Subject: Replacement lock for front door handles

We sell spare parts for several car models that share one outside door handle. We need a door lock cylinder for it, with a lever that works the latch rod and two keys on a ring. We expect to sell 100,000 sets a year.

The handle can't change. The lock goes in from behind, and its face shows through a 16.5 mm hole, 6 mm deep. The bore behind takes a 17.5 mm body, with two opposite slots for keys 4.1 mm wide that reach 9.5 mm from the axis. The lock seats on the handle's rear face, 18.8 mm behind the visible face. The handle's own wire clip drops across the body onto two seats 15.8 mm apart, between 12.7 and 15.3 mm behind the visible face. Behind the handle, everything but the lever and rod joint must fit in a 25 mm circle. Nothing may reach more than 40 mm behind the visible face.

The rod is 3.5 mm wire, its end bent square with an inner radius of 2.5 mm at most. The latch needs 10 mm of movement each way from rest, against up to 40 N. The rod may run up to 23 degrees off square to the lever at rest. The driver should need no more than 60 degrees of turn and 1.2 N m. On release the lock must return to the middle, and only there may the key come out.

Keys must work either way up and go in with less than 15 N. We need at least 2,000 different keys, and a wrong key must not turn the lock by hand. Expect 15,000 uses in ten years, in rain, dust and road salt, and down to -20 °C.

Our works makes locks and small door hardware. It assembles by hand with bench tools, and has no capacity to ream or grind bores lock by lock.

**Design reasoning**

## What the handle and the latch decide

The handle fixes the outside: a 17.5 mm body, its keys, the clip seats and a stop 18.8 mm behind the face. Inside that go a turning plug, its locking pieces and a key wide enough to carry torque.

The latch fixes the lever. With a 45 degree turn and the rod 23 degrees off square, the poorer direction gives R × (sin 68° − sin 23°) = 0.536 R. For 10 mm, plus 1 mm for play in the joints, R must be at least 20.5 mm. I take 21.2 mm. The rod then loads the plug with 40 N × 21.2 mm = 0.85 N m. With the return spring that makes about 0.94 N m, so I size the drive for 1 N m.

## Choices that shape the lock

| Question | Option | Result at the brief's limits |
|---|---|---|
| What locks the plug | Pin tumblers | Only 2.75 mm of radius lies between a 12 mm plug and the body's outside: no room for driver pins and springs |
| | **Flat wafers sliding across the plug** | Springs sit inside the plug; the housing needs only two grooves |
| Where the wafer springs sit | All on one side | 1.7 mm pockets at 1.8 mm pitch leave 0.1 mm between them |
| | **Alternate sides** | Pockets on one side are 3.6 mm apart, with 1.9 mm between them at the floor |
| How far the plug turns | 60 degrees | An 18.3 mm lever would do, but the rod ends 7 degrees from dead centre |
| | **45 degrees** | 21.2 mm lever, 22 degrees from dead centre |
| How it returns | One spring for each direction, stacked | A second 4.1 mm coil takes the depth from 36.0 to 40.1 mm |
| | **One coil with two legs** | Either leg winds the same coil |

## Seven wafers and four depths

Cuts come in four depths, 0.5 mm apart, at 1.8 mm pitch. Neighbours differ by two depths at most: the ramp then rises 1.0 mm in 1.05 mm, or 44 degrees. Three depths would make it 55 degrees. Six wafers under this rule give 2,258 codes, which leaves few to discard. Seven give 8,042. After dropping those that a straight strip comes close to opening, I count about 4,700. The code list keeps only the half whose seven cuts add up to an even number, about 2,350, so any two are at least two steps apart.

With no key, each spring pushes its wafer out by 1.1 mm into a groove of the housing, four on one side and three on the other. With the right key, the 11.95 mm wafers lie within the 12.09 to 12.14 mm bore. Both edges of the key carry the same cuts, so it works either way up.

A bigger step would bar wrong keys better. But at 0.7 mm, a passing crest would push the deepest wafer out to 5.975 + 3 × 0.7 = 8.1 mm from the axis, and the body ends at 8.75 mm.

## Fits straight from the die

Nobody will ream these bores, so housing and plug are cast to size. The bore and the barrel taper by the same 0.1 degree, which keeps the play at 0.14 mm all along. Two flats on the barrel keep the die's seam off the bore. The keyway also has 0.1 degree of draft; the wafer slots and spring pockets have 0.6.

## Return, stops and drive

The return spring is 1 mm wire, three turns, around a boss behind the flange. Its legs straddle a fixed finger of the housing and a lug of the plug, both 4.8 mm wide. Turning carries one leg off while the finger holds the other. The rate is 190,000 × 1⁴ / (64 × 18.8 × 3.04) = 52 N mm per radian, so 45 degrees adds 0.04 N m to a preload of about the same.

A second lug, 3.8 mm wide, meets cast shoulders at 45 degrees. At 1 N m it bears on about 0.85 × 2.9 mm at 6.5 mm radius, or 62 MPa. The lugs' ways through the housing are 5.4 and 4.4 mm wide, so the plug goes in only one way round.

Two ears on the plug's tail drive the lever's hole. An E-clip holds the lever, and so the plug, without a press or a rivet.

## Keeping weather out and letting water go

A sprung flap closes the key slot from inside and laps it by 0.35 mm at the ends and 0.25 mm at the sides. Water that passes it leaves through two drains, which open from a wafer groove at the bottom. Waterproof lithium grease fills keyway, slots and bore. The lock depends on it, since 44 degree ramps can jam dry.

## Pieces

| Piece | Material | Process, and what it asks |
|---|---|---|
| Housing | Zinc, passivated | Die cast; draft, openings along a slide |
| Plug | Zinc, passivated | Die cast; slots open along the pull; only the E-clip groove is turned |
| Wafers, 7 | Brass C260, 0.8 mm | Stamped; one window position for each depth |
| Wafer springs, 7 | 301 spring wire, 0.18 mm | Coiled |
| Face cap | Stainless 304, 0.4 mm | Drawn, pierced, later staked; corner radius of two thicknesses inside |
| Shutter | Stainless 304, 0.3 mm | Stamped and bent; reliefs at the bends |
| Shutter spring, centring spring, key ring | 301 spring wire, 0.25, 1 and 0.8 mm | Bent on a wire former |
| Lever | Steel DC01, 1.5 mm, zinc plated | Stamped and cranked; holes clear of edges and bends |
| Rod clip | Acetal | Moulded; slides for bush and hook |
| Key blades, 2 | Brass C260, extra hard, 2.5 mm, nickel plated | Blanked, grooved and plated as a common blank, then cut to code |
| Key heads, 2 | PC-ABS | Moulded over the blade's pierced heel |

Bought: an ISO 2338 pin, 1 × 8 mm, for the shutter, and a DIN 6799 size 6 E-clip in black zinc flake.

## The rod joint

The clip's split bush snaps into the lever. Its barbs overlap the 6.2 mm hole by 0.3 mm a side. Once the rod fills the bush, each half can close by only 0.1 mm, so the rod locks the clip in. A hook with a 2.9 mm mouth then snaps over the 3.5 mm shank. The rod's largest bend fits: it ends 2.5 + 1.75 = 4.25 mm from the bush's axis, and the hook begins at 4.4 mm.

## Order of assembly

1. Grease the plug. Load springs and wafers from one side and stake them in, then do the other side.
2. Put the shutter, its spring and its pin together and lay them into the plug's head. Line up the cap's slot with the keyway, press the cap on and stake it.
3. Slide the plug into the greased housing from the front.
4. Fit the centring spring, wound up, over the lugs.
5. Add the lever, the E-clip and the rod clip.
6. Try a key, and wind the ring through both heads.

## Check against the brief

- **Fit in the handle:** met. Body, keys and clip seats are to size, and the 15.8 mm cap clears the 16.5 mm hole by 0.35 mm a side, more than the plug's play and tilt.
- **25 mm circle:** met; the flange is 22.4 mm.
- **40 mm depth:** met; the clip's hook ends at 36.0 mm.
- **Rod, 10 mm each way:** met. The poorer direction gives 11.4 mm, or about 10.4 mm after 1 mm of play.
- **60 degrees, 1.2 N m:** met at 45 degrees and about 0.94 N m, plus a little friction in the greased bore.
- **Return and key release:** to be tested with a latch. The rearmost wafer has about 0.26 mm a side in its groove, so the plug must stop within about 2.4 degrees of the middle. Away from there the bore traps the wafers in the key. Near the middle the spring moves the rod with only about 0.04 N m / 21.2 mm = 1.9 N, so a latch that drags more needs a stronger spring.
- **Key force under 15 N:** to be tested. Seven springs at a crest's 1.3 N, on greased 44 degree ramps, give 7 × 1.3 × tan 50° = 11 N.
- **2,000 keys:** met, about 4,700 / 2 = 2,350 with an even sum.
- **Wrong key:** to be tested. A key with a single cut one step wrong is barred by one wafer, with about 0.3 mm of edge in the groove. I estimate that 0.75 to 1.1 N m forces it through the zinc, which a hand can do. The even sum keeps such a key out of the code list. The nearest wrong key has two cuts one step wrong, or one cut two steps wrong, and needs at least about 2 × 0.75 = 1.5 N m. A blade that starts to twist at about 1.4 N m can still pass that on, so no lock may be sold until such keys have failed to turn one by hand. A hand may reach 1.5 N m too, so steel edges for the housing's grooves must be worked out before release.
- **15,000 uses:** to be tested. The worst code gives a deep wafer's spring three full crests each way, or 90,000 strokes. I estimate about 100,000, a thin margin; springs that break sooner must be wound with more turns.
- **Rain, dust, salt, -20 °C:** to be tested. There is no rubber seal, and a water jet will get past the flap.
- **100,000 sets a year, by hand:** not shown. That means loading 700,000 wafers and as many springs, and the bench time for each lock has still to be worked out.

Other trade-offs: the brass blade starts to take a twist at about 1.4 N m, by estimate, so a seized latch can bend a key. The housing's thinnest wall is about 0.55 mm. Casting scatter will give some locks more play than 0.14 mm, so wrong keys must be tried in the loosest. The lever is fixed to the plug in rotation, so the latch must supply the free travel for the inside knob. Whether it does is an open question to the buyer.

design.py (build123d, millimetres) builds the pieces and their assembly, and ends with product, the parts list, where each made piece names the folder of its shop programs. Its other words: bodies: what moves as one, the first standing still; joins: how the copies of a body hold; joints: a tree, each at 0 in the pose drawn; holds_by: the pair that keeps a setting, or hand, or load; stops: copies that meet at the end of a range; followers: pushed along until they touch; springs: their two ends; order: each copy with the way it comes from, and how far; show: about six seconds of the product at work; stands: false if it is held, hung or bolted down; mounted: what a wall, door or bench holds; set: formed after fitting; comes_out: pulls right out; slack: loose by nature, but captive; window: a spring in windows of both bodies; part_of: the larger machine; in_place: wound, tied or threaded where it sits; yearly: how many are made in a year; spec: the ratings, loads, sizes and flows of such a product; turn: leaves its place by turning; aside: pushed off its place meanwhile.

FILE: design.py
import math
from functools import cache

from build123d import *


# The pieces of the lock are built about z, the depth behind the cap's face; the wafers slide along x, and y points to the rib.
# In the door the keyway stands upright, with the drains (-x) at the bottom.
TURN = 45  # to lock or to unlock
DRAFT, CORE_DRAFT, FIT_DRAFT = 1, 0.6, 0.1  # the last for keyway and bore, which run as cast
END_PLAY, BORE_PLAY = 0.1, 0.14  # the last on the diameter, all along the barrel

# Key: the blade leaves the head at y = 0 and points to -y
BLADE_W, BLADE_T, BLADE_L, SHOULDER, SHOULDER_R, SHOULDER_BREAK = 8.5, 2.5, 37.5, 18.9, 0.5, 0.2
TIP_R, TIP_ANGLE, TIP_BEVEL = 1, 35, 0.4
CUT_FIRST, CUT_PITCH, CUT_LAND, CUT_CREST, CUT_TOP, CUT_STEP = 19.3, 1.8, 1.1, 0.4, 3.3, 0.5
CODE = (1, 2, 3, 2, 3, 4, 3, 1, 3)  # each lock has its own: depths 1 to 4, neighbours at most two apart, and an even sum of the seven that the door reads
REBATE_X, FLUTE_X, FLUTE_R, RUN_OUT, RUN_OUT_R = -1.9, 0.6, 0.75, 10.5, 22
REBATE_DEPTH, FLUTE_DEPTH = 0.8, 0.3
HEEL_W, HEEL_L, HEEL_NECK, HEEL_R, HEEL_HOLE, HEEL_HOLES = 16, 11.5, 2.5, 1.5, 3, [(-3.5, 7), (3.5, 7)]
HEAD_L, HEAD_T, HEAD_EDGE = 19, 5, 2.1
HEAD_CORNERS = [(9.5, 0, 8), (13.2, HEAD_L, 4)]
EYE_Y, EYE_L, EYE_W = 15, 20.2, 3.2
GRIP_FIRST, GRIP_PITCH, GRIPS, GRIP_R, GRIP_DEPTH = 2.8, 1.65, 4, 0.7, 0.3
RING_R, RING_WIRE, RING_PITCH, RING_TURNS = 11, 0.8, 0.82, 1.5

# Face cap and shutter
CAP_D, CAP_T, CAP_L, CAP_R = 15.8, 0.4, 2.3, 1.2
CAP_BORE, CAP_GRIP = CAP_D - 2 * CAP_T, 0.08  # pressed onto the plug's head
CAP_SLOT = (BLADE_W + 0.6, BLADE_T + 0.4, 0.3)
STAKE_ARC, STAKE_L, STAKE_DEPTH = 14, 0.7, 0.5
FLAP_W, FLAP_H, FLAP_T, FLAP_BEND = CAP_SLOT[0] + 0.7, CAP_SLOT[1] + 0.5, 0.3, 0.3
EARS_W, EAR_R, EAR_HOLE = 4.6, 0.95, 1.05
PIN_D, PIN_L, PIN_Y, PIN_BACK = 1, 8, 3.1, 1.65  # ISO 2338 pin
COIL_R, COIL_WIRE, COIL_PITCH, COIL_TURNS, CAP_LEG, FLAP_LEG = 0.75, 0.25, 0.3, 10, 2.6, 3.2
PIN_Z, FLAP_DROP = CAP_T + PIN_BACK, PIN_Y + FLAP_H / 2
FLAP_OPEN = math.degrees(math.atan2(PIN_BACK, FLAP_DROP) + math.acos((PIN_Y - BLADE_T / 2) / math.hypot(PIN_BACK, FLAP_DROP)))

# Plug
NOSE_D, NOSE_L, NOSE_RIB = CAP_BORE + CAP_GRIP, 6.5, 1.1
POCKET_END, POCKET_D, WINDOW_W, WINDOW_H = 5.5, 11.8, 4.9, 3.7
CAVITY_W, CAVITY_H, CAVITY_L, HINGE_TOP = FLAP_W + 0.4, 4, 7, 5.7
EDGE_PLAY, FACE_PLAY, WARD_PLAY, TIP_PLAY = 0.06, 0.09, 0.14, 0.25  # of the blade in the keyway
MOUTH_FLARE, MOUTH_L, WARD_RISE, WARD_RAMP = 0.4, 0.6, 0.3, 0.9
PLUG_D, SEAM_FLAT, BARREL_END, NECK_D = 12, 0.1, 21.6, 8.4
LUG_W, STOP_W, LUG_R, LUG_PLAY, STOP_LUG = 4.8, 3.8, 6.9, 0.3, 23
LEVER_Z, TAIL_D, TAIL_SPAN, TAIL_EAR = 26, 7, 8.6, 2.4
DRIVE_SPAN = 10.4  # of the ears within the lever
TAIL_R, MARK_D, MARK_DEPTH = 0.3, 2.8, 0.15
KEY_OUT = SHOULDER - CAVITY_L

# Wafers: the door reads the second to the eighth cut
WAFER_T, WAFER_W, WAFER_D, WAFER_CORNER, SLOT_T, SLOT_W = 0.8, 5.6, 11.95, 0.1, 0.9, 5.7
WINDOW = (2 * CUT_TOP + 0.2, BLADE_T + 0.4, 0.15)
SPUR_X, SPUR_W, SPUR_TOP = 1.7, 1.2, 4.5
THROW, LIP_T, LIP_W, LIP_Y, LIP_REACH, DENT_L = 1.1, 0.4, 0.6, 3.25, 0.1, 1.15  # with no key, the spur rests on a staked lip
SPRING_D, SPRING_WIRE, SPRING_FREE, SPRING_Y, SPRING_SEAT, SPRING_BORE = 1.5, 0.18, 7, 3.65, -3, 1.7
WAFERS = [(CODE[k], CUT_FIRST + k * CUT_PITCH - KEY_OUT, 180 * (k % 2)) for k in range(1, 8)]  # cut, z, side

# Housing
FRONT, BODY_D, BORE = NOSE_L + 0.05, 17.5, PLUG_D + BORE_PLAY
FLANGE_Z, FLANGE_END, FLANGE_D, CAST_R = 18.8, 20.3, 22.4, 0.4
STEP_D, STEP_END = 19.6, 20.9
BOSS_D, BOSS_END, POST_END = 16.5, 22.3, LEVER_Z - END_PLAY
GROOVE_W, GROOVE_R = 6.4, 7.8
RIB_W, RIB_TOP, RAMP_Z, FLAT_Z, FLAT_Y, RIB_Z = 4.1, 9.5, 9.3, 12.7, 7.9, 15.3
PANEL_W, PANEL_L, PANEL_Z, PANEL_DEPTH = 2.6, 3.2, 17.5, 0.2
DRAIN_X, DRAIN_Y, DRAIN_L, DRAINS = -7, 0.5, 2.4, (11.8, 16.5)

# Centring spring
CENTRE_R, CENTRE_WIRE, CENTRE_PITCH, CENTRE_TURNS, CENTRE_Z = 9.4, 1, 1.02, 3, 22.2
CENTRE_BEND, CENTRE_TIP, CENTRE_LEG = 2, 3.7, (LUG_W + CENTRE_WIRE) / 2
CENTRE_LEAD = math.degrees(math.asin((CENTRE_LEG - CENTRE_BEND) / (CENTRE_R - CENTRE_BEND)))

# Lever, E-clip and rod clip
LEVER_T, LEVER_R, LEVER_ANGLE, HUB_R, END_R, END_HOLE = 1.5, 21.2, 14, 8.1, 5.6, 6.2
HUB_FLATS, HUB_CORNER, HUB_PLAY, DIE_ROLL = (130, 185), 3, 0.15, 0.4
CRANK_Y, CRANK_H, CRANK_ANGLE, CRANK_R = 11, 2.3, 30, 1.5
DIMPLE_AT, DIMPLE_ANGLE, DIMPLE_D, DIMPLE_H = 7, -22, 3.4, 1.1
ECLIP_GROOVE, ECLIP_D, ECLIP_T, ECLIP_RELIEF, ECLIP_MOUTH, ECLIP_LEAD = 6, 12, 0.7, 8.6, 5.1, 1.4  # DIN 6799, size 6
ECLIP_SEAT, ECLIP_LAND = 0.75, 1.2  # DIN 6799: the groove's width, and the shaft behind it
ECLIP_Z = LEVER_Z + LEVER_T + END_PLAY
TAIL_END = ECLIP_Z + ECLIP_SEAT + ECLIP_LAND
ROD_D, ROD_BEND = 3.5, 2.5  # the door's rod: 3.5 wire, its end bent square with this inner radius at most
CLIP_D, CLIP_T, CLIP_ANGLE, CLIP_SINK, CLIP_BLEND, ROD_BORE = 10.4, 1.6, 37, 1, 4, ROD_D + 0.2
HOOK_X, HOOK_END, HOOK_W, HOOK_H, HOOK_R, HOOK_MOUTH, ROD_Z = 4.4, 10.8, 5.8, 6.2, 0.6, ROD_D - 0.6, 3.2
BUSH_D, BUSH_L, SLIT_W = 6, 4.4, 1.2
BARB, BARB_Z, BARB_LAND, BARB_RAMP = 0.4, LEVER_T + 0.2, 0.5, 18

LOW = (Align.CENTER, Align.CENTER, Align.MIN)
RIGHT, UP = (Align.MIN, Align.CENTER), (Align.CENTER, Align.MIN)


def at(z):
    return Plane.XY.offset(z)


def tan(degrees):
    return math.tan(math.radians(degrees))


def polar(r, degrees):
    """Clockwise from +y."""
    return r * math.sin(math.radians(degrees)), r * math.cos(math.radians(degrees))


def rounded(corners):
    """A face from its corners (x, y, radius)."""
    face = Face(Wire.make_polygon([c[:2] for c in corners]))
    for x, y, r in corners:
        if r:
            face = face.fillet_2d(r, [face.vertices().sort_by_distance((x, y, 0))[0]])
    return face if face.normal_at().Z > 0 else -face


def both_sides(corners):
    return corners + [(-x, *rest) for x, *rest in reversed(corners)]


def wire_along(path, d):
    with BuildPart() as wire:
        with BuildSketch(Plane(path @ 0, z_dir=path % 0)):
            Circle(d / 2)
        sweep(path=path)
    return wire.part


def cut_height(cut):
    return CUT_TOP - (cut - 1) * CUT_STEP


def lug(width, side, radius=LUG_R):
    """The outline of a lug of the plug, or of its way through the housing."""
    with BuildSketch() as outline:
        Circle(radius)
        Rectangle(PLUG_D, width, rotation=side, align=RIGHT, mode=Mode.INTERSECT)
    return outline.sketch


def lug_sweep(half_width):
    """The wedge that a lug pointing along x sweeps on its turn either way."""
    apex = Vector(-half_width / math.sin(math.radians(TURN)), 0)
    return Face(Wire.make_polygon([apex, *[apex + Vector(FLANGE_D, 0).rotate(Axis.Z, a) for a in (-TURN, TURN)]]))


def housing_bore():
    """The bore, which has its size at the mouth, and the two wafer grooves."""
    with BuildPart() as room:
        with BuildSketch(at(FRONT)):
            Circle(BORE / 2)
        extrude(amount=POST_END - FRONT, taper=FIT_DRAFT)
        with BuildSketch(at(FRONT)):
            Circle(GROOVE_R)
            Rectangle(BODY_D, GROOVE_W, mode=Mode.INTERSECT)
        extrude(amount=STEP_END - FRONT, taper=CORE_DRAFT)
        # The lugs' ways are unequal, so the plug goes in only one way round
        for width, side in ((LUG_W, 0), (STOP_W, 180)):
            extrude(at(STEP_END - 1) * lug(width + 2 * LUG_PLAY, side, LUG_R + LUG_PLAY), amount=POST_END - STEP_END + 1, taper=CORE_DRAFT)
    return room.part


def make_housing():
    with BuildPart() as housing:
        with BuildSketch(Plane.XZ) as section:
            Polygon((0, FRONT), (BODY_D / 2, FRONT), (BODY_D / 2, FLANGE_Z - 0.2), (FLANGE_D / 2, FLANGE_Z), (FLANGE_D / 2, FLANGE_END),
                    (STEP_D / 2, FLANGE_END), (STEP_D / 2 - CAST_R, STEP_END), (BOSS_D / 2, STEP_END), (BOSS_D / 2 - 0.1, POST_END), (0, POST_END), align=None)
            fillet([v for v in section.vertices() if v.X > 0 and v.Y < POST_END], CAST_R)
        revolve(axis=Axis.Z)
        # The door's wire clip lies on two flats, behind two ramps
        with BuildSketch(Plane.YZ):
            Polygon((FLAT_Y, FLAT_Z), (FLANGE_D, FLAT_Z), (FLANGE_D, STEP_END), (RIB_TOP, STEP_END), (RIB_TOP, FLANGE_Z), (FLAT_Y, FLANGE_Z - 0.1), align=None)
            with Locations((-FLAT_Y, FLAT_Z)):
                Rectangle(RIB_W, RIB_Z - FLAT_Z, align=(Align.MAX, Align.MIN))
        extrude(amount=FLANGE_D, both=True, mode=Mode.SUBTRACT)
        with BuildSketch(Plane.YZ):
            Polygon((FLAT_Y, RAMP_Z), (BODY_D / 2 - 0.3, RAMP_Z), (RIB_TOP, FLAT_Z - 0.8), (RIB_TOP, FLAT_Z), (FLAT_Y, FLAT_Z), align=None)
            mirror(about=Plane.YZ)
            # The rib keys the housing in the handle and is the spring's seat
            with Locations((FLAT_Y, RIB_Z)):
                Rectangle(RIB_TOP - FLAT_Y, CENTRE_Z - CENTRE_WIRE / 2 - RIB_Z, align=Align.MIN)
        extrude(amount=RIB_W / 2, both=True)
        with Locations((0, RIB_TOP, PANEL_Z)):
            Box(PANEL_W, 2 * PANEL_DEPTH, PANEL_L, mode=Mode.SUBTRACT)
        # Drains, which break into a wafer groove
        with BuildSketch(Plane.XZ.offset(-DRAIN_Y)):
            with Locations(*[(DRAIN_X, z) for z in DRAINS]):
                Rectangle(RIB_W, DRAIN_L, align=(Align.MAX, Align.CENTER))
        extrude(amount=-BODY_D / 3, taper=-2 * DRAFT, mode=Mode.SUBTRACT)
        # Gap for the plug's stop lug: its ends are the stops
        with BuildSketch(at(BOSS_END)):
            add(lug_sweep(STOP_W / 2), rotation=180)
        extrude(amount=POST_END - BOSS_END, mode=Mode.SUBTRACT)
        # Gaps for the spring's legs, on both sides of the finger that holds them; its flanks follow their bends
        with BuildSketch(at(STEP_END)):
            add(lug_sweep(LUG_W / 2 + CENTRE_WIRE + 0.3))
            with Locations((CENTRE_R - CENTRE_WIRE / 2, 0)):
                RectangleRounded(BOSS_D / 2, LUG_W, CENTRE_BEND - CENTRE_WIRE / 2, align=(Align.MAX, Align.CENTER), mode=Mode.SUBTRACT)
        extrude(amount=POST_END - STEP_END, taper=-CORE_DRAFT, mode=Mode.SUBTRACT)
        add(housing_bore(), mode=Mode.SUBTRACT)
    return housing.part


def keyway(flare, rise=0):
    """The blade's section with its play: a ward runs in each rebate and a rib in each flute."""
    with BuildSketch() as profile:
        Rectangle(2 * (CUT_TOP + EDGE_PLAY + flare), BLADE_T + 2 * (FACE_PLAY + flare))
        with PolarLocations(0, 2), Locations((0, BLADE_T / 2 + flare)):
            with Locations((REBATE_X - EDGE_PLAY - flare, WARD_PLAY - REBATE_DEPTH + rise)):
                Rectangle(BLADE_T, BLADE_T, align=(Align.MAX, Align.MIN), mode=Mode.SUBTRACT)
            with Locations((FLUTE_X, FLUTE_R - FLUTE_DEPTH)):
                Circle(FLUTE_R - WARD_PLAY, mode=Mode.SUBTRACT)
    return profile.sketch


@cache
def key_passage():
    """The shutter's cavity, and the closed keyway that bears on the blade from its shoulder to its point."""
    close, end = CAVITY_L + MOUTH_L + WARD_RAMP, BLADE_L - KEY_OUT + TIP_PLAY
    with BuildPart() as room:
        # The mouth squares the key up first; the wards then rise on a longer ramp
        loft([at(CAVITY_L) * keyway(MOUTH_FLARE, WARD_RISE), at(CAVITY_L + MOUTH_L) * keyway(0, WARD_RISE), at(close) * keyway(0),
              at(end) * keyway((close - end) * tan(FIT_DRAFT))], ruled=True)
        with BuildSketch(Plane.XZ):
            Polygon(*both_sides([(TIP_R + end * tan(TIP_ANGLE), 0), (TIP_R, end)]), align=None)
        extrude(amount=BLADE_T, both=True, mode=Mode.INTERSECT)
        with BuildSketch(at(CAVITY_L)):
            with Locations((0, WINDOW_H / 2)):
                RectangleRounded(CAVITY_W, CAVITY_H, CAST_R, align=(Align.CENTER, Align.MAX))
        extrude(amount=-CAVITY_L, taper=-CORE_DRAFT)
        with BuildSketch():
            Rectangle(WINDOW_W, HINGE_TOP, align=UP)
        extrude(amount=CAP_L)
        with BuildSketch(Plane.YZ):
            SlotCenterPoint((PIN_Y, 0), (PIN_Y, PIN_Z), EAR_HOLE)
        extrude(amount=PIN_L / 2 + 0.1, both=True)
    return room.part


def stake(arc, thick):
    """An arc of the cap's rim, leaning inward."""
    with BuildPart() as dent:
        with BuildSketch(Plane.YZ.rotated((0, 0, -arc / 2))):
            root, tip = CAP_BORE / 2, CAP_BORE / 2 - STAKE_DEPTH
            Polygon((root, CAP_L - STAKE_L), (root + thick, CAP_L - STAKE_L), (tip + thick, CAP_L), (tip, CAP_L), align=None)
        revolve(axis=Axis.Z, revolution_arc=arc)
    return dent.part


def head_window():
    """The window above the shutter, with a notch for the cap's stake; its twin lies below."""
    with BuildPart() as window:
        with BuildSketch(Plane.XZ.offset(-WINDOW_H / 2)):
            with Locations((0, (CAP_L + POCKET_END) / 2)):
                Rectangle(WINDOW_W - 0.2, POCKET_END - CAP_L)
        extrude(amount=-CAP_D / 2, taper=-DRAFT)
        add(stake(STAKE_ARC + 2, 4 * STAKE_DEPTH))
    return window.part


def spring_pocket(z, side, staked=False):
    """For spring and spur, open to the side that they are loaded from; its front lip is then staked over the spur."""
    with BuildPart() as pocket:
        with BuildSketch(Plane.YZ.offset(SPRING_SEAT)):
            Rectangle(2 * (SPUR_TOP + 0.1 - SPRING_Y), SLOT_T + 0.1)
            Circle(SPRING_BORE / 2)
        extrude(amount=PLUG_D, taper=-CORE_DRAFT)
        if staked:
            with Locations((SPUR_X + SPUR_W + THROW, LIP_Y - SPRING_Y, -LIP_REACH)):
                Box(SPRING_BORE, LIP_W, DENT_L, align=(Align.MIN, Align.CENTER, Align.MAX))
                Box(LIP_T, LIP_W, DENT_L, align=(Align.MIN, Align.CENTER, Align.MAX), mode=Mode.SUBTRACT)
    return Rot(0, 0, side) * Pos(0, SPRING_Y, z) * pocket.part


def make_plug(grooved=True, staked=True):
    rear = PLUG_D / 2 - (BARREL_END - NOSE_L) * tan(FIT_DRAFT)  # the barrel tapers with the bore
    with BuildPart() as plug:
        with BuildSketch(Plane.XZ) as section:
            Polygon((0, CAP_T), (NOSE_D / 2, CAP_T), (NOSE_D / 2, NOSE_L - 0.05), (PLUG_D / 2, NOSE_L), (rear, BARREL_END - 0.05),
                    (NECK_D / 2, BARREL_END), (NECK_D / 2, LEVER_Z), (TAIL_D / 2, LEVER_Z), (TAIL_D / 2, TAIL_END), (0, TAIL_END), align=None)
            fillet(section.vertices().sort_by_distance((NOSE_D / 2, CAP_T))[0], CAP_R - CAP_T + 0.1)
        revolve(axis=Axis.Z)
        # The barrel runs as cast; two flats keep the die's seam off the bore
        with PolarLocations(0, 2), Locations((0, PLUG_D / 2 - SEAM_FLAT, NOSE_L)):
            Box(PLUG_D, 1, BARREL_END, align=(Align.CENTER, Align.MIN, Align.MIN), mode=Mode.SUBTRACT)
        # The drive lug lies between the spring's legs; both lugs go in through the wafer grooves
        for width, side, z in ((LUG_W, 0, BARREL_END - 0.1), (STOP_W, 180, STOP_LUG)):
            extrude(at(z) * lug(width, side), amount=LEVER_Z - z)
        # Two ears on the tail drive the lever
        for span, length in ((DRIVE_SPAN, LEVER_T - 0.1), (TAIL_SPAN, TAIL_END - LEVER_Z)):
            with BuildSketch(at(LEVER_Z)):
                Circle(span / 2)
                Rectangle(PLUG_D, TAIL_EAR, mode=Mode.INTERSECT)
            extrude(amount=length)
        fillet(plug.edges().group_by(Axis.Z)[-1], TAIL_R)
        with Locations(at(TAIL_END)):
            Cylinder(MARK_D / 2, 2 * MARK_DEPTH, mode=Mode.SUBTRACT)
        if grooved:
            with BuildSketch(at(ECLIP_Z)):
                Circle(PLUG_D / 2)
                Circle(ECLIP_GROOVE / 2, mode=Mode.SUBTRACT)
            extrude(amount=ECLIP_SEAT, mode=Mode.SUBTRACT)
        # Four pockets and four windows between the ribs of the head
        with BuildPart(mode=Mode.SUBTRACT):
            with BuildSketch(Plane.YZ.offset(WINDOW_W / 2 + NOSE_RIB)):
                with Locations((0, (CAP_L + POCKET_END) / 2)), GridLocations(WINDOW_H + 2 * NOSE_RIB + CAP_D / 2, 0, 2, 1):
                    Rectangle(CAP_D / 2, POCKET_END - CAP_L - 0.1)
            extrude(amount=CAP_D / 2, taper=-DRAFT)
            mirror(about=Plane.YZ)
            Cylinder(POCKET_D / 2, NOSE_L, align=LOW, mode=Mode.SUBTRACT)
        with Locations(at((CAP_L + POCKET_END) / 2)):
            Box(CAP_D, WINDOW_H, POCKET_END - CAP_L, mode=Mode.SUBTRACT)
        with PolarLocations(0, 2):
            add(head_window(), mode=Mode.SUBTRACT)
        add(key_passage(), mode=Mode.SUBTRACT)
        # Wafer slots
        with BuildSketch(Plane.YZ):
            with Locations(*[(0, z) for _, z, _ in WAFERS]):
                Rectangle(SLOT_W, SLOT_T)
        extrude(amount=PLUG_D, both=True, taper=-CORE_DRAFT, mode=Mode.SUBTRACT)
        add([spring_pocket(z, side, staked) for _, z, side in WAFERS], mode=Mode.SUBTRACT)
    return plug.part


def make_wafer(cut):
    """The window's -x edge rests on the key; the spring pushes on the spur."""
    with BuildPart() as wafer:
        with BuildSketch() as plate:
            Circle(WAFER_D / 2)
            Rectangle(PLUG_D, WAFER_W, mode=Mode.INTERSECT)
            with Locations((SPUR_X, 0)):
                Rectangle(SPUR_W, SPUR_TOP, align=Align.MIN)
            fillet(plate.vertices(), WAFER_CORNER)
            with Locations((-cut_height(cut), 0)):
                RectangleRounded(*WINDOW, align=RIGHT, mode=Mode.SUBTRACT)
        extrude(amount=WAFER_T / 2, both=True)
    return wafer.part


def make_wafer_spring():
    with BuildPart() as spring:
        with BuildSketch():
            Circle(SPRING_D / 2)
            Circle(SPRING_D / 2 - SPRING_WIRE, mode=Mode.SUBTRACT)
        extrude(amount=SPUR_X - SPRING_SEAT)
    return spring.part


def make_face_cap(staked=True):
    with BuildPart() as cap:
        Cylinder(CAP_D / 2, CAP_L, align=LOW)
        fillet(cap.edges().sort_by(Axis.Z)[0], CAP_R)
        offset(amount=-CAP_T, openings=cap.faces().sort_by(Axis.Z)[-1])
        with BuildSketch():
            RectangleRounded(*CAP_SLOT)
        extrude(amount=CAP_T, mode=Mode.SUBTRACT)
        # The rim is staked into two notches of the plug's head
        if staked:
            with PolarLocations(0, 2):
                add(stake(STAKE_ARC, 2 * STAKE_DEPTH), mode=Mode.SUBTRACT)
                add(stake(STAKE_ARC, CAP_T))
    return cap.part

def flap():
    """The shutter's flat face: the flap, and a neck with a relief below each ear."""
    neck, relief = EARS_W - 2 * (FLAP_BEND + FLAP_T), PIN_Y - FLAP_H / 2 - EAR_R
    with BuildSketch() as face:
        with Locations((0, -PIN_Y)):
            RectangleRounded(FLAP_W, FLAP_H, FLAP_T)
        Rectangle(neck, PIN_Y, align=(Align.CENTER, Align.MAX))
        with Locations((0, -EAR_R - relief / 2)), GridLocations(neck, 0, 2, 1):
            SlotOverall(2 * relief, relief, mode=Mode.SUBTRACT)
    return face.face()


def make_shutter():
    """Shut, with its pin along x through the origin."""
    with BuildPart() as shutter:
        with BuildSketch(Plane.XZ):
            with Locations((0, -PIN_BACK)):
                RectangleRounded(EARS_W, 2 * (PIN_BACK + EAR_R), FLAP_BEND + FLAP_T, align=UP)
            offset(amount=-FLAP_T, mode=Mode.SUBTRACT)
        extrude(amount=EAR_R, both=True)
        with BuildSketch(Plane.YZ):
            Circle(EAR_R)
            Rectangle(EAR_R, PIN_BACK, align=Align.MAX)
            Circle(EAR_HOLE / 2, mode=Mode.SUBTRACT)
        extrude(amount=EARS_W, both=True, mode=Mode.INTERSECT)
        extrude(at(-PIN_BACK) * flap(), amount=FLAP_T)
    return shutter.part


def make_shutter_pin():
    with BuildPart() as pin:
        Cylinder(PIN_D / 2, PIN_L, align=LOW)
        chamfer(pin.edges().filter_by(GeomType.CIRCLE), 0.1)
    return pin.part


def shutter_spring_path():
    """One leg presses on the cap, which lies toward +x, and the other on the open flap."""
    def lean(leg, wall):
        return math.degrees(math.asin((wall - COIL_WIRE / 2) / math.hypot(COIL_R, leg)) - math.atan(COIL_R / leg))
    start, end = lean(CAP_LEG, PIN_BACK), FLAP_OPEN - lean(FLAP_LEG, PIN_BACK - FLAP_T)
    height = COIL_PITCH * (COIL_TURNS + (end - start) / 360)
    coil = Pos(0, 0, -height / 2) * Rot(0, 0, start) * Helix(COIL_PITCH, height, COIL_R)
    with BuildLine() as path:
        Line(coil @ 0 - (coil % 0) * CAP_LEG, coil @ 0)
        add(coil)
        Line(coil @ 1, coil @ 1 + (coil % 1) * FLAP_LEG)
    return path.wire()


def make_shutter_spring():
    return wire_along(shutter_spring_path(), COIL_WIRE)


def centring_spring_path():
    """The ends pass each other and turn inward, so that either leg winds the coil tighter."""
    coil = Rot(0, 0, -CENTRE_LEAD) * Helix(CENTRE_PITCH, CENTRE_PITCH * (CENTRE_TURNS + CENTRE_LEAD / 180), CENTRE_R)
    knee = (CENTRE_LEG - CENTRE_BEND) / tan(CENTRE_LEAD)
    with BuildLine() as path:
        add(coil)
        for end, way in ((0, -1), (1, 1)):
            bend = TangentArc(coil @ end, (knee, way * CENTRE_LEG, (coil @ end).Z), tangent=way * (coil % end))
            Line(bend @ 1, bend @ 1 + (bend % 1) * (knee - CENTRE_TIP))
    return path.wire()


def make_centring_spring():
    return wire_along(centring_spring_path(), CENTRE_WIRE)


def lever_plate(reach):
    """The outline and its two holes; all of the hub's sides touch the circle of HUB_R."""
    taper = math.degrees(math.asin((HUB_R - END_R) / reach))
    sides = (90 - taper, *HUB_FLATS, 270 + taper)
    corners = [(*polar(HUB_R / math.cos(math.radians(b - a) / 2), (a + b) / 2), r) for a, b, r in zip(sides, sides[1:], (HUB_CORNER, HUB_CORNER, HUB_R))]
    with BuildSketch() as plate:
        add(rounded([*corners, (0, reach * HUB_R / (HUB_R - END_R), END_R)]))
        with Locations((0, reach)):
            Circle(END_HOLE / 2, mode=Mode.SUBTRACT)
        Circle((TAIL_D + HUB_PLAY) / 2, mode=Mode.SUBTRACT)
        RectangleRounded(DRIVE_SPAN + 2 * HUB_PLAY, TAIL_EAR + HUB_PLAY, 0.3, rotation=LEVER_ANGLE, mode=Mode.SUBTRACT)
    return plate.face()


def make_lever():
    with BuildPart() as lever:
        with BuildSketch(Plane.YZ):
            with BuildLine():
                FilletPolyline((-LEVER_R, LEVER_T / 2), (CRANK_Y, LEVER_T / 2), (CRANK_Y + CRANK_H / tan(CRANK_ANGLE), LEVER_T / 2 + CRANK_H),
                               (2 * LEVER_R, LEVER_T / 2 + CRANK_H), radius=CRANK_R + LEVER_T / 2)
                offset(amount=LEVER_T / 2, side=Side.BOTH)
            make_face()
        extrude(amount=LEVER_R, both=True)
        extrude(lever_plate(LEVER_R), amount=LEVER_R, mode=Mode.INTERSECT)
        # Blanking rolls the edge of the outer face over
        edges = lever.faces().filter_by(lambda face: face.normal_at().Z > 0.5).edges()
        rims = Wire.combine([edge for edge in edges if edges.count(edge) == 1])
        fillet(rims.sort_by(SortBy.LENGTH)[-1].edges(), DIE_ROLL)
        # The dimple stands at the E-clip's gap, just clear of its prong
        for z, mode in ((LEVER_T, Mode.ADD), (0, Mode.SUBTRACT)):
            x, y = polar(DIMPLE_AT, DIMPLE_ANGLE)
            with BuildSketch(Plane.XZ.shift_origin((x, 0, z)).offset(-y)):
                with BuildLine():
                    dome = TangentArc((0, DIMPLE_H), (DIMPLE_D / 2, 0), tangent=(1, 0))
                    Polyline(dome @ 1, (0, 0), dome @ 0)
                make_face()
            revolve(axis=Axis((x, y, 0), (0, 0, 1)), mode=mode)
    return lever.part


def make_e_clip():
    """Open toward +x, with a relief on each side between its three prongs."""
    with BuildPart() as clip:
        with BuildSketch() as ring:
            Circle(ECLIP_RELIEF / 2)
            Polygon((0, 0), polar(ECLIP_D, -50), polar(ECLIP_D, 15), align=None, mode=Mode.INTERSECT)
            relief = ring.face()
            Circle(ECLIP_D / 2)
            add([relief, relief.mirror(Plane.XZ)], mode=Mode.SUBTRACT)
            Circle(ECLIP_GROOVE / 2, mode=Mode.SUBTRACT)
            mouth = both_sides([(ECLIP_MOUTH / 2, 0), (ECLIP_MOUTH / 2, ECLIP_MOUTH / 2), (ECLIP_MOUTH / 2 + ECLIP_LEAD, ECLIP_D / 2)])
            Polygon(*mouth, rotation=-90, align=None, mode=Mode.SUBTRACT)
            fillet(ring.vertices().group_by(Axis.X)[-1], 0.3)
        extrude(amount=ECLIP_T)
    return clip.part


def rod_bend():
    """Room for the rod's bend, from the bush into the hook."""
    radius = ROD_BEND + ROD_D / 2
    with BuildPart() as bend:
        with BuildSketch(at(ROD_Z - radius)):
            Circle(ROD_BORE / 2 - 0.05)
        revolve(axis=Axis((radius, 0, ROD_Z - radius), (0, 1, 0)), revolution_arc=90)
    return bend.part


def make_rod_clip():
    """The flange stands on z = 0; the rod enters the bush from above and lies along x in the hook."""
    with BuildPart() as clip:
        with BuildSketch() as flange:
            Circle(CLIP_D / 2)
            Rectangle(HOOK_END - 2 * HOOK_R, HOOK_W, align=RIGHT)
            fillet(flange.vertices().filter_by_position(Axis.X, 0, CLIP_D / 2), CLIP_BLEND)
        extrude(amount=CLIP_T)
        fillet(clip.edges().group_by(Axis.Z)[-1].filter_by(GeomType.CIRCLE), HOOK_R)
        Cylinder(BUSH_D / 2, BARB_Z, align=(Align.CENTER, Align.CENTER, Align.MAX))
        # The barbs stand out only in the way that the bush's halves close
        with BuildSketch(at(-BARB_Z)) as barb:
            SlotCenterToCenter(2 * BARB, BUSH_D)
        extrude(amount=-BARB_LAND)
        extrude(Pos(0, 0, -BARB_LAND) * barb.sketch, amount=BARB_Z + BARB_LAND - BUSH_L, taper=BARB_RAMP)
        with BuildPart() as hook:
            with BuildSketch():
                with Locations((HOOK_X, 0)):
                    Rectangle(HOOK_END - HOOK_X, HOOK_W, align=RIGHT)
            extrude(amount=HOOK_H)
            fillet(hook.edges().group_by(Axis.Z)[-1] + hook.edges().filter_by(Axis.Z).group_by(Axis.X)[-1], HOOK_R)
        with BuildSketch(Plane.YZ):
            with Locations((0, ROD_Z)):
                Circle(ROD_BORE / 2)
                Rectangle(HOOK_W, HOOK_MOUTH, align=(Align.MAX, Align.CENTER))
        extrude(amount=HOOK_END, mode=Mode.SUBTRACT)
        with Locations(at(CLIP_T)):
            CounterSinkHole(ROD_BORE / 2, ROD_BORE / 2 + CLIP_SINK, counter_sink_angle=90)
        add(rod_bend(), mode=Mode.SUBTRACT)
        Box(SLIT_W, BUSH_D + 2 * BARB, 2 * BUSH_L, mode=Mode.SUBTRACT)
    return clip.part


def blade_corners():
    """The blank, before it is cut to the code."""
    apex = BLADE_L - TIP_R + TIP_R / math.sin(math.radians(TIP_ANGLE))
    point = apex - BLADE_W / 2 / tan(TIP_ANGLE)
    flare = HEEL_NECK + (HEEL_W - BLADE_W) / 2
    return [(0, -apex, TIP_R), *both_sides([(BLADE_W / 2, -point, 0), (BLADE_W / 2, HEEL_NECK, HEEL_R), (HEEL_W / 2, flare, HEEL_R), (HEEL_W / 2, HEEL_L, HEEL_R)])]


def bitting(code=CODE):
    """The cut edge on the +x side, from the shoulder to where it leaves the point.
    A land is long toward a higher neighbour, to clear the wafer, and short toward a lower one, to ease the ramp."""
    row = (code[0], *code, 0)
    lands = [(cut_height(cut), -(CUT_FIRST + k * CUT_PITCH + way * (CUT_LAND if row[k + 1 + way] < cut else CUT_CREST) / 2))
             for k, cut in enumerate(code) for way in (-1, 1)]
    x, y = lands[-1]
    return [(BLADE_W / 2 + SHOULDER_BREAK, 2 * SHOULDER_BREAK - SHOULDER), (BLADE_W / 2 - SHOULDER_BREAK, -SHOULDER), (lands[0][0], -SHOULDER),
            *lands[1:], (x + CUT_PITCH, y - CUT_PITCH)]


@cache
def make_key_blade(code=CODE):
    """With no code it is the blank, which all locks share."""
    with BuildPart() as grooves:
        with BuildSketch(Plane.YZ.offset(REBATE_X)):
            with Locations((-RUN_OUT - BLADE_L / 2, BLADE_T / 2 - REBATE_DEPTH + RUN_OUT_R)):
                SlotCenterToCenter(BLADE_L, 2 * RUN_OUT_R)
        extrude(amount=-BLADE_W / 2)
        with BuildLine(Plane.YZ.offset(FLUTE_X)):
            z = BLADE_T / 2 - FLUTE_DEPTH + FLUTE_R
            run = Line((-BLADE_L - 1, z), (-RUN_OUT, z))
            JernArc(run @ 1, run % 1, RUN_OUT_R, 15)
        with BuildSketch(Plane(run @ 0, z_dir=run % 0)):
            Circle(FLUTE_R)
        sweep()
    with BuildPart() as blade:
        with BuildSketch():
            add(rounded(blade_corners()))
            with Locations(*HEEL_HOLES):
                Circle(HEEL_HOLE / 2, mode=Mode.SUBTRACT)
        extrude(amount=BLADE_T / 2, both=True)
        chamfer([e for e in blade.edges().filter_by(Plane.XY) if e.center().Y < -SHOULDER], TIP_BEVEL)
        with Locations(Rot(0, 0, 0), Rot(0, 180, 0)):
            add(grooves.part, mode=Mode.SUBTRACT)
        if code:
            with BuildSketch():
                add(rounded([(BLADE_W, -BLADE_L, 0), *[(x, y, SHOULDER_R * (k == 2)) for k, (x, y) in enumerate(bitting(code))]]))
                mirror(about=Plane.YZ)
            extrude(amount=BLADE_T, both=True, mode=Mode.SUBTRACT)
    return blade.part


def make_key_head():
    outline = rounded(both_sides(HEAD_CORNERS))
    with BuildPart() as head:
        extrude(outline, amount=HEAD_T / 2, both=True)
        fillet(head.edges().filter_by(Plane.XY), HEAD_EDGE)
        with BuildSketch():
            with Locations((0, EYE_Y)):
                SlotOverall(EYE_L, EYE_W - 0.2)
        extrude(amount=HEAD_T / 2, both=True, taper=-3 * DRAFT, mode=Mode.SUBTRACT)
        # The grip grooves follow the rounded edge and fade out before the parting line
        for y in [GRIP_FIRST + k * GRIP_PITCH for k in range(GRIPS)]:
            width = (outline & Edge.make_line((-HEAD_L, y), (HEAD_L, y))).length
            with BuildSketch(Plane.XZ.offset(-y), mode=Mode.PRIVATE) as loop:
                SlotOverall(width + 2 * GRIP_R + 0.2, HEAD_T + 2 * (GRIP_R - GRIP_DEPTH))
            add(wire_along(loop.sketch.wire(), 2 * GRIP_R), mode=Mode.SUBTRACT)
        add(make_key_blade(), mode=Mode.SUBTRACT)
    return head.part


def make_key_ring():
    return wire_along(Pos(0, 0, -RING_PITCH * RING_TURNS / 2) * Helix(RING_PITCH, RING_PITCH * RING_TURNS, RING_R), RING_WIRE)


AXIS = FLANGE_D / 2
lock = Pos(0, 0, AXIS) * Rot(90, 0, 0)
arm = lock * Pos(0, 0, LEVER_Z) * Rot(0, 0, -LEVER_ANGLE)
clip_place = arm * Pos(0, LEVER_R, LEVER_T + CRANK_H) * Rot(0, 0, LEVER_ANGLE - CLIP_ANGLE)
hinge = lock * Pos(0, PIN_Y, PIN_Z)
coil_place = hinge * Plane((0, 0, 0), x_dir=(0, 0, -1), z_dir=(-1, 0, 0)).location
centre_place = lock * Pos(0, 0, CENTRE_Z)
slots = [lock * Pos(0, 0, z) * Rot(0, 0, side) for _, z, side in WAFERS]
key = Pos(0, KEY_OUT, AXIS)
ring = Pos(-14.7, 30, 17.8) * Rot(0, 0, -20) * Rot(84, 0, 0) * Rot(0, 0, -70)
spare = Pos(-33.9, 20.4, 7.7) * Rot(0, 0, -25) * Rot(10, 0, 0) * Rot(0, -5, 0)

if __name__ == "__main__":
    blade, head, wafer_spring = make_key_blade(), make_key_head(), make_wafer_spring()
    assembly = Compound(children=[
        lock * make_housing(),  # Housing-1
        lock * make_plug(),  # Plug-1
        *[slot * make_wafer(1) for slot, (cut, *_) in zip(slots, WAFERS) if cut == 1],  # Wafer 1
        *[slot * make_wafer(2) for slot, (cut, *_) in zip(slots, WAFERS) if cut == 2],  # Wafer 2
        *[slot * make_wafer(3) for slot, (cut, *_) in zip(slots, WAFERS) if cut == 3],  # Wafer 3
        *[slot * make_wafer(4) for slot, (cut, *_) in zip(slots, WAFERS) if cut == 4],  # Wafer 4
        *[slot * Pos(SPRING_SEAT, SPRING_Y, 0) * Rot(0, 90, 0) * wafer_spring for slot in slots],  # Wafer spring
        lock * make_face_cap(),  # Face cap-1
        hinge * Rot(-FLAP_OPEN, 0, 0) * make_shutter(),  # Shutter-1
        hinge * Pos(-PIN_L / 2, 0, 0) * Rot(0, 90, 0) * make_shutter_pin(),  # Shutter pin-1
        coil_place * make_shutter_spring(),  # Shutter spring-1
        centre_place * make_centring_spring(),  # Centring spring-1
        arm * make_lever(),  # Lever-1
        lock * Pos(0, 0, ECLIP_Z) * Rot(0, 0, 90 - LEVER_ANGLE) * make_e_clip(),  # E-clip-1
        clip_place * make_rod_clip(),  # Rod clip-1
        *[place * blade for place in (key, spare)],  # Key blade
        *[place * head for place in (key, spare)],  # Key head
        ring * make_key_ring(),  # Key ring-1
    ])


def spot(place, point):
    return list((place * Pos(point)).position)


cuts = [cut for cut, *_ in WAFERS]
wafers = [f"Wafer {cut}-{cuts[:k + 1].count(cut)}" for k, cut in enumerate(cuts)]
wafer_springs = [f"Wafer spring-{k + 1}" for k in range(len(WAFERS))]
slides = [f"wafer {k + 1}" for k in range(len(WAFERS))]
ways = [[-1 if side else 1, 0, 0] for *_, side in WAFERS]
lifts = [WINDOW[0] / 2 - cut_height(cut) for cut in cuts]
KEY_TRAVEL = BLADE_L - KEY_OUT + 3
ROD_LOAD = 40  # N, from the door's latch

product = {
    "name": "Car door lock cylinder with lever and two keys",
    "yearly": 100000,
    "pieces": {
        "Housing": {"folder": "housing", "material": "zinc", "finish": "zinc"},
        "Plug": {"folder": "plug", "material": "zinc", "finish": "zinc", "set": True},
        **{f"Wafer {cut}": {"folder": f"wafer_{cut}", "material": "brass C260", "finish": "brass"} for cut in sorted(set(cuts))},
        "Wafer spring": {"folder": "wafer_spring", "material": "stainless spring steel 301", "finish": "stainless steel"},
        "Face cap": {"folder": "face_cap", "material": "stainless steel 304", "finish": "stainless steel", "set": True},
        "Shutter": {"folder": "shutter", "material": "stainless steel 304", "finish": "stainless steel"},
        "Shutter pin": {"bought": f"ISO2338 {PIN_D}x{PIN_L}", "finish": "stainless steel"},
        "Shutter spring": {"folder": "shutter_spring", "material": "stainless spring steel 301", "finish": "stainless steel"},
        "Centring spring": {"folder": "centring_spring", "material": "stainless spring steel 301", "finish": "stainless steel"},
        "Lever": {"folder": "lever", "material": "steel DC01", "finish": "zinc steel"},
        "E-clip": {"bought": f"DIN6799 {ECLIP_GROOVE}", "finish": "black zinc flake"},  # 10 um with a black top coat, for the wet side of the door
        "Rod clip": {"folder": "rod_clip", "material": "acetal (POM)", "finish": "#dcc81e plastic"},
        "Key blade": {"folder": "key_blade", "material": "brass C260", "finish": "nickel"},
        "Key head": {"folder": "key_head", "material": "PC-ABS", "finish": "black plastic"},
        "Key ring": {"folder": "key_ring", "material": "stainless spring steel 301", "finish": "stainless steel"},
    },
    "bodies": {
        "housing": ["Housing-1", "Centring spring-1"],
        "plug": ["Plug-1", "Face cap-1", "Shutter pin-1", "Shutter spring-1", "Lever-1", "E-clip-1", *wafer_springs],
        "rod clip": ["Rod clip-1"],
        **{slide: [wafer] for slide, wafer in zip(slides, wafers)},
        "shutter": ["Shutter-1"],
        "key": ["Key blade-1", "Key head-1"],
        "ring": ["Key ring-1"],
        "spare key": ["Key blade-2", "Key head-2"],
    },
    "joins": [["Face cap-1", "Plug-1", "stake"], ["Rod clip-1", "Lever-1", "snap"], ["Key head-1", "Key blade-1", "overmould"], ["Key head-2", "Key blade-2", "overmould"]],
    "joints": [
        {"name": "turn", "type": "hinge", "on": "housing", "moves": "plug", "at": spot(lock, (0, 0, WAFERS[2][1])), "axis": [0, 1, 0], "range": [-TURN, TURN]},
        {"name": "key", "type": "slide", "on": "plug", "moves": "key", "at": spot(lock, (0, 0, CAVITY_L)), "axis": [0, 1, 0], "range": [0, KEY_TRAVEL], "comes_out": True},
        # A passing peak of the key draws a wafer in; with no key it stands out in the housing's groove and bars the turn
        *[{"name": slide, "type": "slide", "on": "plug", "moves": slide, "at": spot(slot, (0, 0, 0)), "axis": way, "range": [-lift, THROW]}
          for slide, slot, way, lift in zip(slides, slots, ways, lifts)],
        # The door's rod steers the clip
        {"name": "swivel", "type": "hinge", "on": "plug", "moves": "rod clip", "at": spot(clip_place, (0, 0, -LEVER_T / 2)), "axis": [0, 1, 0], "holds_by": "load"},
        {"name": "shutter", "type": "hinge", "on": "plug", "moves": "shutter", "at": spot(hinge, (0, 0, 0)), "axis": [1, 0, 0], "range": [-1, FLAP_OPEN]},
        {"name": "ring", "type": "hinge", "on": "key", "moves": "ring", "at": spot(key, (-6.8, 16.3, 1.9)), "axis": [1, -3, 1.5], "slack": True, "holds_by": "hand"},
        {"name": "spare", "type": "hinge", "on": "ring", "moves": "spare key", "at": spot(spare, (5, 16.9, 2.4)), "axis": Plane(spare).x_dir, "slack": True, "holds_by": "hand"},
    ],
    "stops": [
        *[{"joint": "turn", "at": angle, "between": ["Plug-1", "Housing-1"]} for angle in (-TURN, TURN)],
        {"joint": "key", "at": 0, "between": ["Key blade-1", "Plug-1"]},
        {"joint": "shutter", "at": FLAP_OPEN, "between": ["Shutter-1", "Face cap-1"]},
        *[{"joint": slide, "at": THROW, "between": [wafer, "Plug-1"]} for slide, wafer in zip(slides, wafers)],
    ],
    "followers": [{"joint": joint, "between": [copy, "Key blade-1"], "toward": 1} for joint, copy in [*zip(slides, wafers), ("shutter", "Shutter-1")]],
    "springs": [
        *[{"copy": spring, "from": ["plug", spot(slot, (SPRING_SEAT, SPRING_Y, 0))], "to": [slide, spot(slot, (SPUR_X, SPRING_Y, 0))]}
          for spring, slide, slot in zip(wafer_springs, slides, slots)],
        {"copy": "Shutter spring-1", "from": ["plug", spot(coil_place, shutter_spring_path() @ 0)], "to": ["shutter", spot(coil_place, shutter_spring_path() @ 1)]},
        # Both legs press on the housing's finger; the plug's lug carries off one or the other
        {"copy": "Centring spring-1", "from": ["housing", spot(centre_place, centring_spring_path() @ 0)], "to": ["plug", spot(centre_place, centring_spring_path() @ 1)], "window": True},
    ],
    "order": [
        {"put": ["Housing-1"]},
        {"group": "plug", "steps": [
            {"put": ["Plug-1"]},
            # Keyway and slots are packed with waterproof lithium grease; each side is loaded, and staked before the plug is turned over
            *[{"put": [copy], "from": way, "travel": 15}
              for way, spring, wafer in sorted(zip(ways, wafer_springs, wafers)) for copy in (spring, wafer)],
            {"group": "shutter", "steps": [
                {"put": ["Shutter-1"]},
                {"put": ["Shutter spring-1"], "from": [0, 0, 1], "travel": 8},
                {"put": ["Shutter pin-1"], "from": [1, 0, 0], "travel": 10}]},
            {"put": ["@shutter"], "from": [0, 1, 0], "travel": 10},
            {"put": ["Face cap-1"], "from": [0, 1, 0], "travel": 6}]},
        {"put": ["@plug"], "from": [0, 1, 0], "travel": 30},  # into the greased bore
        {"put": ["Centring spring-1"], "from": [0, -1, 0], "travel": 12},  # held wound up
        {"put": ["Lever-1"], "from": [0, -1, 0], "travel": 8},
        {"put": ["E-clip-1"], "from": [-math.sin(math.radians(LEVER_ANGLE)), 0, -math.cos(math.radians(LEVER_ANGLE))], "travel": 12},
        {"put": ["Rod clip-1"], "from": [0, -1, 0], "travel": 8},
        # Each head is moulded round its blade's heel, not pushed on
        {"group": "key", "steps": [{"put": ["Key blade-1"]}, {"put": ["Key head-1"], "from": [0, 1, 0], "travel": 15}]},
        {"put": ["@key"], "from": [0, 1, 0], "travel": KEY_TRAVEL, "aside": {wafer: [-lift * way[0], 0, 0] for wafer, way, lift in zip(wafers, ways, lifts)}},
        {"group": "spare key", "steps": [{"put": ["Key blade-2"]}, {"put": ["Key head-2"], "from": Plane(spare).y_dir, "travel": 15}]},
        {"put": ["@spare key"], "from": [0, 0, 1], "travel": 10},
        {"put": ["Key ring-1"], "in_place": "threaded"},
    ],
    "show": [
        {"move": {"key": KEY_TRAVEL}, "seconds": 1.5},
        {"move": {"key": 0}, "seconds": 1.5},
        {"move": {"turn": TURN, "ring": 26, "spare": 14}, "seconds": 2},
        {"move": {"turn": 0, "ring": 0, "spare": 0}, "seconds": 1},
    ],
    "spec": {
        "work": [{"drive": "turn", "by": "finger", "out": "turn", "travel": 2 * TURN, "newtons": ROD_LOAD * LEVER_R}],
        "loads": [{"joint": "turn", "newton_metres": 1}, {"on": "Rod clip-1", "newtons": ROD_LOAD, "way": Plane(clip_place).x_dir, "at": spot(clip_place, (ROD_BORE / 2, 0, -LEVER_T / 2))}],
    },
    "stands": False,
    "mounted": ["Housing-1"],
    "part_of": "car door",
}
